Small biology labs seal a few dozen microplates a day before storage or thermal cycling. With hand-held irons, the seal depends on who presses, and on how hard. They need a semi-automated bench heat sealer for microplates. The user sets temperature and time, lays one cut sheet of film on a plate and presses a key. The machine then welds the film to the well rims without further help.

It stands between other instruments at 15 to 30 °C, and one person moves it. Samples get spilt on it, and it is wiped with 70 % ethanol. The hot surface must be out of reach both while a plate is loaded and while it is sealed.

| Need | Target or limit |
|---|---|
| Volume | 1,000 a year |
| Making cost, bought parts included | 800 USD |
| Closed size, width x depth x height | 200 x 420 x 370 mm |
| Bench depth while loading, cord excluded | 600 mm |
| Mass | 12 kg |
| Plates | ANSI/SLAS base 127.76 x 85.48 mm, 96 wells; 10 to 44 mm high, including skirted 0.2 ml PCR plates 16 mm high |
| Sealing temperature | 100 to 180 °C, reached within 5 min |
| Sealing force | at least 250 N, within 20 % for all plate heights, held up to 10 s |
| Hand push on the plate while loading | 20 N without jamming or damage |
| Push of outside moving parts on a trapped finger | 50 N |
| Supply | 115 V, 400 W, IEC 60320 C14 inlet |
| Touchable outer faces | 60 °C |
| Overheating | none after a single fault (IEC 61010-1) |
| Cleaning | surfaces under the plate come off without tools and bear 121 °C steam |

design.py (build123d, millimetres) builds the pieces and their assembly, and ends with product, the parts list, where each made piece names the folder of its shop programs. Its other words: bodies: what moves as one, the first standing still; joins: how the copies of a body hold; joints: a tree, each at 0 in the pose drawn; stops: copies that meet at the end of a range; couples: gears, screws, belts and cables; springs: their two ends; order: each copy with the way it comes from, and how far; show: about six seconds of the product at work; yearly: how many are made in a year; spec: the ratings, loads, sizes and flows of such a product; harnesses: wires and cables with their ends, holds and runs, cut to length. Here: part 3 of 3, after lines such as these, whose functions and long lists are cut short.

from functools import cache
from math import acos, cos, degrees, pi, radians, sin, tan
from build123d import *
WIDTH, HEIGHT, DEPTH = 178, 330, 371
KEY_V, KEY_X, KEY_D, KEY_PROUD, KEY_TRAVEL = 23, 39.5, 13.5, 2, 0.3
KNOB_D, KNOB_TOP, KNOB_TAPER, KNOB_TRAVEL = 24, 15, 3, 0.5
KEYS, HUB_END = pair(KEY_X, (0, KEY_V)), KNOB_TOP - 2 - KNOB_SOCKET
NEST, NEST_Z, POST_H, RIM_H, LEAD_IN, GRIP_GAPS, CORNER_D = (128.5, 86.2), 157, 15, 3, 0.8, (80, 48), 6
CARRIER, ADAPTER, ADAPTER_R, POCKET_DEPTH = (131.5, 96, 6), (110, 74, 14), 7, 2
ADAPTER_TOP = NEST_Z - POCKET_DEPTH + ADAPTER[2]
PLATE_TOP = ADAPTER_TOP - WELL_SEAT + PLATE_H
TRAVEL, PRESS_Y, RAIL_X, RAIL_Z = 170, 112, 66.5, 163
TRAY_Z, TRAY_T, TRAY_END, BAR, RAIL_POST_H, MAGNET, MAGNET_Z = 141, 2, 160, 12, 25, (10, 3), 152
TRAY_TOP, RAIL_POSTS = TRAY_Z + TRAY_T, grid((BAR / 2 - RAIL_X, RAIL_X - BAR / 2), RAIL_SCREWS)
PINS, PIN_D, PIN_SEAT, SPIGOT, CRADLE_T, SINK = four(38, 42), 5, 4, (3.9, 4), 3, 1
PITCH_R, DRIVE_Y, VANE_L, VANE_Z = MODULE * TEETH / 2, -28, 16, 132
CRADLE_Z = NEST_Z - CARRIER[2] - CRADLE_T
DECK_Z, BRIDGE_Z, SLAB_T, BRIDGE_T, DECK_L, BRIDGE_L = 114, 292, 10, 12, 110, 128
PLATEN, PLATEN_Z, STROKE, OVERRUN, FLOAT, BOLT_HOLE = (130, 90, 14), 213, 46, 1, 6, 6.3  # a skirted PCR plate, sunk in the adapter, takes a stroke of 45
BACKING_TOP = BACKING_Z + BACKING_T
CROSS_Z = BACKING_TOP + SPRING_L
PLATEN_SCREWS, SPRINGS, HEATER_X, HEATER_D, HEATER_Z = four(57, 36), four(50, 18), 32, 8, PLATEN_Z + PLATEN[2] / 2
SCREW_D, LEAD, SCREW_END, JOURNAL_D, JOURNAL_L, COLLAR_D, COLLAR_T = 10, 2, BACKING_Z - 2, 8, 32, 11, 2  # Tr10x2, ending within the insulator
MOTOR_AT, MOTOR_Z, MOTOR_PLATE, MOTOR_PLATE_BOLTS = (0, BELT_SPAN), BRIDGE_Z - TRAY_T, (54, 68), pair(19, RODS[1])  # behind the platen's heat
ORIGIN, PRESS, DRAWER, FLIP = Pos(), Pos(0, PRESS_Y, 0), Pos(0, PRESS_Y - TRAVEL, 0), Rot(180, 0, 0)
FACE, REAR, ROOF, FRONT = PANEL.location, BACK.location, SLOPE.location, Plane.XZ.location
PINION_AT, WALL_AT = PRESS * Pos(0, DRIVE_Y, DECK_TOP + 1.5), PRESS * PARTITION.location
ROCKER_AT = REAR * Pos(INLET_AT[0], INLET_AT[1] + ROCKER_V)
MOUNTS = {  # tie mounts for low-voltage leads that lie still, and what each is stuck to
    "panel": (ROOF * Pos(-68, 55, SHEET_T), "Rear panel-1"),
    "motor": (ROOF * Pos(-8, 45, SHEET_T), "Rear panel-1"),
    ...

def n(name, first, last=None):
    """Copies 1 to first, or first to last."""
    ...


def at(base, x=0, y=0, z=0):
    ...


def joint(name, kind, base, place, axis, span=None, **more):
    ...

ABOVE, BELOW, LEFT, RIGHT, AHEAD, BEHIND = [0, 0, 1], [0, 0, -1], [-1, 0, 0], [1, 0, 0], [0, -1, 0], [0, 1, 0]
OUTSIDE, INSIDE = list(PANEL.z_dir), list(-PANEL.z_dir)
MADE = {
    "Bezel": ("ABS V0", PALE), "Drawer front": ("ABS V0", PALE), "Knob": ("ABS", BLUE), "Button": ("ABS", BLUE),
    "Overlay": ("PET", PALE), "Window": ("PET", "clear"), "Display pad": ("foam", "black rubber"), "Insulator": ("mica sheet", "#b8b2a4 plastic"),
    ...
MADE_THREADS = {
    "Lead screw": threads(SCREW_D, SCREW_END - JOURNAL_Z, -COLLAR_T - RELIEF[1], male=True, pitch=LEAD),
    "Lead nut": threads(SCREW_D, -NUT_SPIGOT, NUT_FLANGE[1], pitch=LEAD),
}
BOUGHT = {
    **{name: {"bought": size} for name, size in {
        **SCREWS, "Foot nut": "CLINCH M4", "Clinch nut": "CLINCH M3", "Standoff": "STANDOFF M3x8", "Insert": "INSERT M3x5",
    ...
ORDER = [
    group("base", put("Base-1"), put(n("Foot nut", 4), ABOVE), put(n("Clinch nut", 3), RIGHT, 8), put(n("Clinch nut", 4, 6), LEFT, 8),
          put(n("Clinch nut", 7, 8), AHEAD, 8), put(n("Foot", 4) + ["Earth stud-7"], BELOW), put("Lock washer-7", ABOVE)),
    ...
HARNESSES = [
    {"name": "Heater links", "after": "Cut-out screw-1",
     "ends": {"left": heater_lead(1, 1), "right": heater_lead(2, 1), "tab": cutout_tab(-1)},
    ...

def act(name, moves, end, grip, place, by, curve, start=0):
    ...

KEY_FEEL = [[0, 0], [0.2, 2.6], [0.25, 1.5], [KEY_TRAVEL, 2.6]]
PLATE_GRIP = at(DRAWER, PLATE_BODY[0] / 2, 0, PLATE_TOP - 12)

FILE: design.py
ACTS = [
    act("switch on", "rocker", 24, "Mains rocker-1", at(ROCKER_AT, 6, 0, -4.8), [["Mains rocker-1", "Mains inlet-1"]], [[0, 0], [9, 5], [14, 0], [20, -1], [24, 2]]),
    act("key press, knob", "knob.slide", KNOB_TRAVEL, "Knob-1", at(FACE, 0, KEY_V, KNOB_TOP), ["Encoder-1"], [[0, 0], [0.35, 4], [0.42, 2.5], [KNOB_TRAVEL, 4]]),
    act("knob detent", "knob.turn", 18, "Knob-1", at(FACE, KNOB_D / 2 - 0.4, KEY_V, KNOB_TOP / 2), ["Encoder-1"], [[0, 0], [5, 15], [9, 3], [13, -9], [18, 0]]),
    act("key press, drawer", "drawer key", KEY_TRAVEL, "Button-1", at(FACE, *KEYS[0], KEY_PROUD), ["Key switch-1"], KEY_FEEL),
    act("lower the adapter into its pocket", "adapter", 0, "Adapter-1", at(DRAWER, 0, ADAPTER[1] / 2, ADAPTER_TOP - 3), ["weight"], [[60, -2.5], [1, -2.5], [0, 0]], 60),
    act("plate in nest", "plate", 0, "Microplate-1", PLATE_GRIP, ["weight"], [[60, -1], [1, -1], [0, 0]], 60),
    {"act": "lay the film on the plate", "mate": "sealing film 125 x 80", "at": at(DRAWER, 0, 0, PLATE_TOP), "hold": "Base-1", "by": ["weight"], "curve": [[30, -0.01], [0, 0]], "source": "worked"},
    act("key press, run", "run key", KEY_TRAVEL, "Button-2", at(FACE, *KEYS[1], KEY_PROUD), ["Key switch-2"], KEY_FEEL),
    act("lift the sealed plate out", "plate", 60, "Microplate-1", PLATE_GRIP, ["weight"], [[0, 0], [1, 1], [60, 1]]),
    act("lift the carrier off to wash it", "carrier", 60, "Carrier-1", at(DRAWER, GRIP_GAPS[0] / 2 + 9, -CARRIER[1] / 2, NEST_Z + POST_H - 5), ["weight"], [[0, 0], [1, 5.3], [60, 5.3]]),  # by its posts, with adapter and plate in it
]

RUNNING_TORQUE = 300  # N mm at low speed, from a stepper that holds 400
FEED, SEAL = pi * PITCH_R / 180, PLATEN_Z - PLATE_TOP
product = {
    "name": "Semi-automated microplate heat sealer",
    "yearly": 1000,
    "pieces": {**{name: {"folder": name.lower().replace(" ", "_"), "material": material, "finish": finish, **MADE_THREADS.get(name, {})} for name, (material, finish) in MADE.items()}, **BOUGHT},
    "bodies": {
        "frame": ["Base-1"],
        "drawer": ["Carriage-1", "Drawer front-1", "Rack-1", "Guard-1", "Magnet-1", *n("Thumb screw", 2), *n("Rack screw", 3), *n("Rail", 2), *n("Rail screw", 4),
                   *n("Rail post", 4), *n("Post washer", 4), *n("Post screw", 4), *n("Insert", 5, 8), *n("Insert screw", 5, 8), *n("Carrier spring", 4)],
        "pinion": ["Motor shaft-1", "Pinion-1", "Set screw-1"],
        "cradle": ["Cradle-1", *n("Carrier pin", 4), *n("Pin clip", 4)],
        "carrier": ["Carrier-1"], "adapter": ["Adapter-1"], "plate": ["Microplate-1"],
        "press motor": ["Motor shaft-2", "Small pulley-1", "Set screw-2"],
        "screw": ["Lead screw-1", "Large pulley-1", "Set screw-3", "Journal clip-1", *n("Bearing inner ring", 2)],
        "press": ["Crosshead-1", "Lead nut-1", "Slot sensor-4", *n("Nut screw", 2), *n("Bush", 2), *n("Sensor screw", 7, 8), *n("Force spring", 4)],
        "platen": ["Platen-1", "Backing plate-1", "Insulator-1", "Flag-1", "Probe-1", "Cut-out-1", "Bond screw-1", "Lock washer-8", *n("Spacer", 4), *n("Platen screw", 4), *n("Flag screw", 2),
                   *n("Platen washer", 4), *n("Heater", 2), *n("Set screw", 4, 5), *n("Cut-out screw", 2), *n("Shoulder bolt", 4),
                   *n("Stop sleeve", 4)],  # the sleeves stand loose on their bolts
        "knob": ["Knob-1", "Knob ring-1", "Encoder shaft-1"], "rocker": ["Mains rocker-1"],
        "drawer key": ["Button-1", "Key plunger-1"], "run key": ["Button-2", "Key plunger-2"],
    },
    "joins": [  # the drives' set screws, nut screws, shoulder bolts and stop posts also take thread locker
        *[[c, "Base-1", "press"] for c in n("Foot nut", 4) + n("Clinch nut", 8) + ["Earth stud-7"]],
        *[[c, host, "press"] for c, host in zip(n("Bracket nut", 4), n("Bracket", 4))],
        *[[c, "Rear panel-1", "press"] for c in n("Clinch nut", 9, 14) + n("Standoff", 4) + n("Relay stud", 2) + n("Earth stud", 5)],
        *[[c, "Left side plate-1", "press"] for c in n("Cover standoff", 2)], *[[c, "Side plate-1", "press"] for c in n("Cover standoff", 3, 4)],
        *[[c, "Bezel-1", "press"] for c in n("Insert", 4)], *[[c, "Drawer front-1", "press"] for c in n("Insert", 5, 8)],  # knurled, and set hot
        *[[c, "Cradle-1", "press"] for c in n("Carrier pin", 4)], *[[c, "Crosshead-1", "press"] for c in n("Bush", 2)],
        *[[c, "Bridge-1", "press"] for c in n("Bearing outer ring", 2)],
        *[[c, "Lead screw-1", "press"] for c in n("Bearing inner ring", 2)], ["Shaft seal-1", "Deck-1", "press"],
        *[[c, plunger, "press"] for c, plunger in zip(n("Button", 2), n("Key plunger", 2))],
        *[[c, host, "glue"] for c, (_, host) in zip(n("Tie mount", len(MOUNTS)), MOUNTS.values())],
        ["Cover side-1", "Cover-1", "weld"],  # spot welds along the lap
        ["Warning label-1", "Cover-1", "glue"],
        ["Magnet-1", "Carriage-1", "glue"],  # 9 N on the shield's wall keep the drawer shut when the power is off
        ["Earth stud-6", "Cover-1", "press"], ["Knob-1", "Encoder shaft-1", "press"], ["Knob ring-1", "Knob-1", "clamp"], ["Window-1", "Bezel-1", "glue"], ["Overlay-1", "Bezel-1", "glue"],
        ["Display pad-1", "Panel board-1", "glue"], ["Display-1", "Display pad-1", "glue"], ["Seam strip-1", "Bezel-1", "glue"],
        *[[c, "Panel board-1", "solder"] for c in ["Display-1", "Encoder-1", *n("Key switch", 2)]],
    ],
    "joints": [
        joint("drawer", "slide", "frame", at(PRESS, 0, 0, RAIL_Z), BEHIND, [0, TRAVEL]),
        joint("pinion", "hinge", "frame", at(PINION_AT), ABOVE, [0, TRAVEL / FEED]),
        joint("cradle", "slide", "drawer", at(DRAWER, 0, 0, TRAY_Z), BELOW, [0, SINK], after={"pinion": TRAVEL / FEED}),  # pushed down through the plate
        joint("carrier", "slide", "cradle", at(DRAWER, 0, 0, NEST_Z), ABOVE, [0, 180], loose=True, after={"plate": 60, "adapter": 180}),
        joint("adapter", "slide", "carrier", at(DRAWER, 0, 0, NEST_Z), ABOVE, [0, 180], loose=True, after={"plate": 60}),
        joint("plate", "slide", "adapter", at(DRAWER, 0, 0, NEST_Z), ABOVE, [0, 60], loose=True),
        joint("press motor", "hinge", "frame", at(PRESS, *MOTOR_AT, BRIDGE_Z), ABOVE, [-OVERRUN * 720 / LEAD, STROKE * 720 / LEAD]),
        joint("screw", "hinge", "frame", at(PRESS, 0, 0, BRIDGE_Z), ABOVE),
        joint("press", "slide", "frame", at(PRESS, 0, 0, CROSS_Z), BELOW, [-OVERRUN, STROKE]),
        joint("platen", "slide", "press", at(PRESS, 0, 0, CROSS_Z), ABOVE, [0, FLOAT], after={"press motor": FLOAT * 720 / LEAD}),  # held back by the plate
        joint("knob", "turn-slide", "frame", at(FACE, 0, KEY_V), INSIDE, {"slide": [0, KNOB_TRAVEL]}),
        *[joint(name, "slide", "frame", at(FACE, *key), INSIDE, [0, KEY_TRAVEL]) for name, key in zip(("drawer key", "run key"), KEYS)],
        joint("rocker", "hinge", "frame", at(ROCKER_AT), BELOW, [0, 24], holds_by=["Mains rocker-1", "Mains inlet-1"]),
    ],
    "stops": [{"joint": name, "at": value, "between": list(copies)} for name, value, *copies in (
        ("drawer", 0, "Carriage-1", "Stop post-2"), ("drawer", TRAVEL, "Carriage-1", "Stop post-1"),
        ("cradle", 0, "Pin clip-1", "Carriage-1"), ("cradle", SINK, "Carrier pin-1", "Load beam-1"),
        ("press", -OVERRUN, "Lead nut-1", "Lead screw-1"), ("press", STROKE, "Bush-1", "Rod clip-1"),
        ("platen", 0, "Shoulder bolt-1", "Crosshead-1"), ("platen", FLOAT, "Stop sleeve-1", "Crosshead-1"))],
    "couples": [
        {"follows": "drawer", "drive": "pinion", "ratio": FEED, "between": ["Rack-1", "Pinion-1"]},
        {"follows": "screw", "drive": "press motor", "between": ["Large pulley-1", "Small pulley-1"], "belt": "Belt-1"},
        {"follows": "press", "drive": "screw", "ratio": LEAD / 360, "between": ["Lead nut-1", "Lead screw-1"]},  # greased; it locks itself at 4 degrees of lead
    ],
    "springs": [
        *[{"copy": c, "from": ["platen", at(PRESS, *p, BACKING_TOP)], "to": ["press", at(PRESS, *p, CROSS_Z)]} for c, p in zip(n("Force spring", 4), SPRINGS)],
        *[{"copy": c, "from": ["drawer", at(DRAWER, *p, TRAY_TOP)], "to": ["cradle", at(DRAWER, *p, CRADLE_Z)]} for c, p in zip(n("Carrier spring", 4), PINS)],
    ],
    "order": ORDER,
    "harnesses": HARNESSES,
    "spec": {
        "size": [WIDTH, DEPTH + TRAVEL, HEIGHT], "grams": 10200, "volts": 115, "watts": 325, "hot": {"Heater-1": 220, "Heater-2": 220, "Platen-1": 200},
        "mates": [["Carrier-1", "SBS nest"], ["Adapter-1", "pitch 9"], ["Adapter-1", "tube 0.2 hole"], ["Microplate-1", "SBS plate"]], "wetted": ["Microplate-1"], "meets": ["water", "ethanol"],
        "work": [{"drive": "press motor", "by": "motor", "out": "press", "travel": STROKE + OVERRUN, "newtons": 320, "rated": RUNNING_TORQUE},
                 {"drive": "pinion", "by": "motor", "out": "drawer", "travel": TRAVEL, "newtons": 20, "rated": RUNNING_TORQUE}],
        "loads": [{"on": "Platen-1", "newtons": 320, "way": ABOVE, "at": at(PRESS, 0, 0, PLATEN_Z)}],
        "acts": ACTS,
    },
    "show": [
        {"light": True, "seconds": 0.3},
        {"move": {"knob.turn": 90}, "seconds": 0.5},
        {"move": {"run key": KEY_TRAVEL}, "seconds": 0.2},
        {"move": {"run key": 0, "pinion": TRAVEL / FEED}, "seconds": 1.6},
        {"move": {"press motor": SEAL * 720 / LEAD}, "seconds": 0.5},
        {"move": {"press motor": (SEAL + SINK + 4) * 720 / LEAD, "cradle": SINK, "platen": 4}, "seconds": 0.6},
        {"move": {"press motor": 0, "cradle": 0, "platen": 0}, "seconds": 0.7},
        {"move": {"pinion": 0}, "seconds": 1.6},
    ],
}
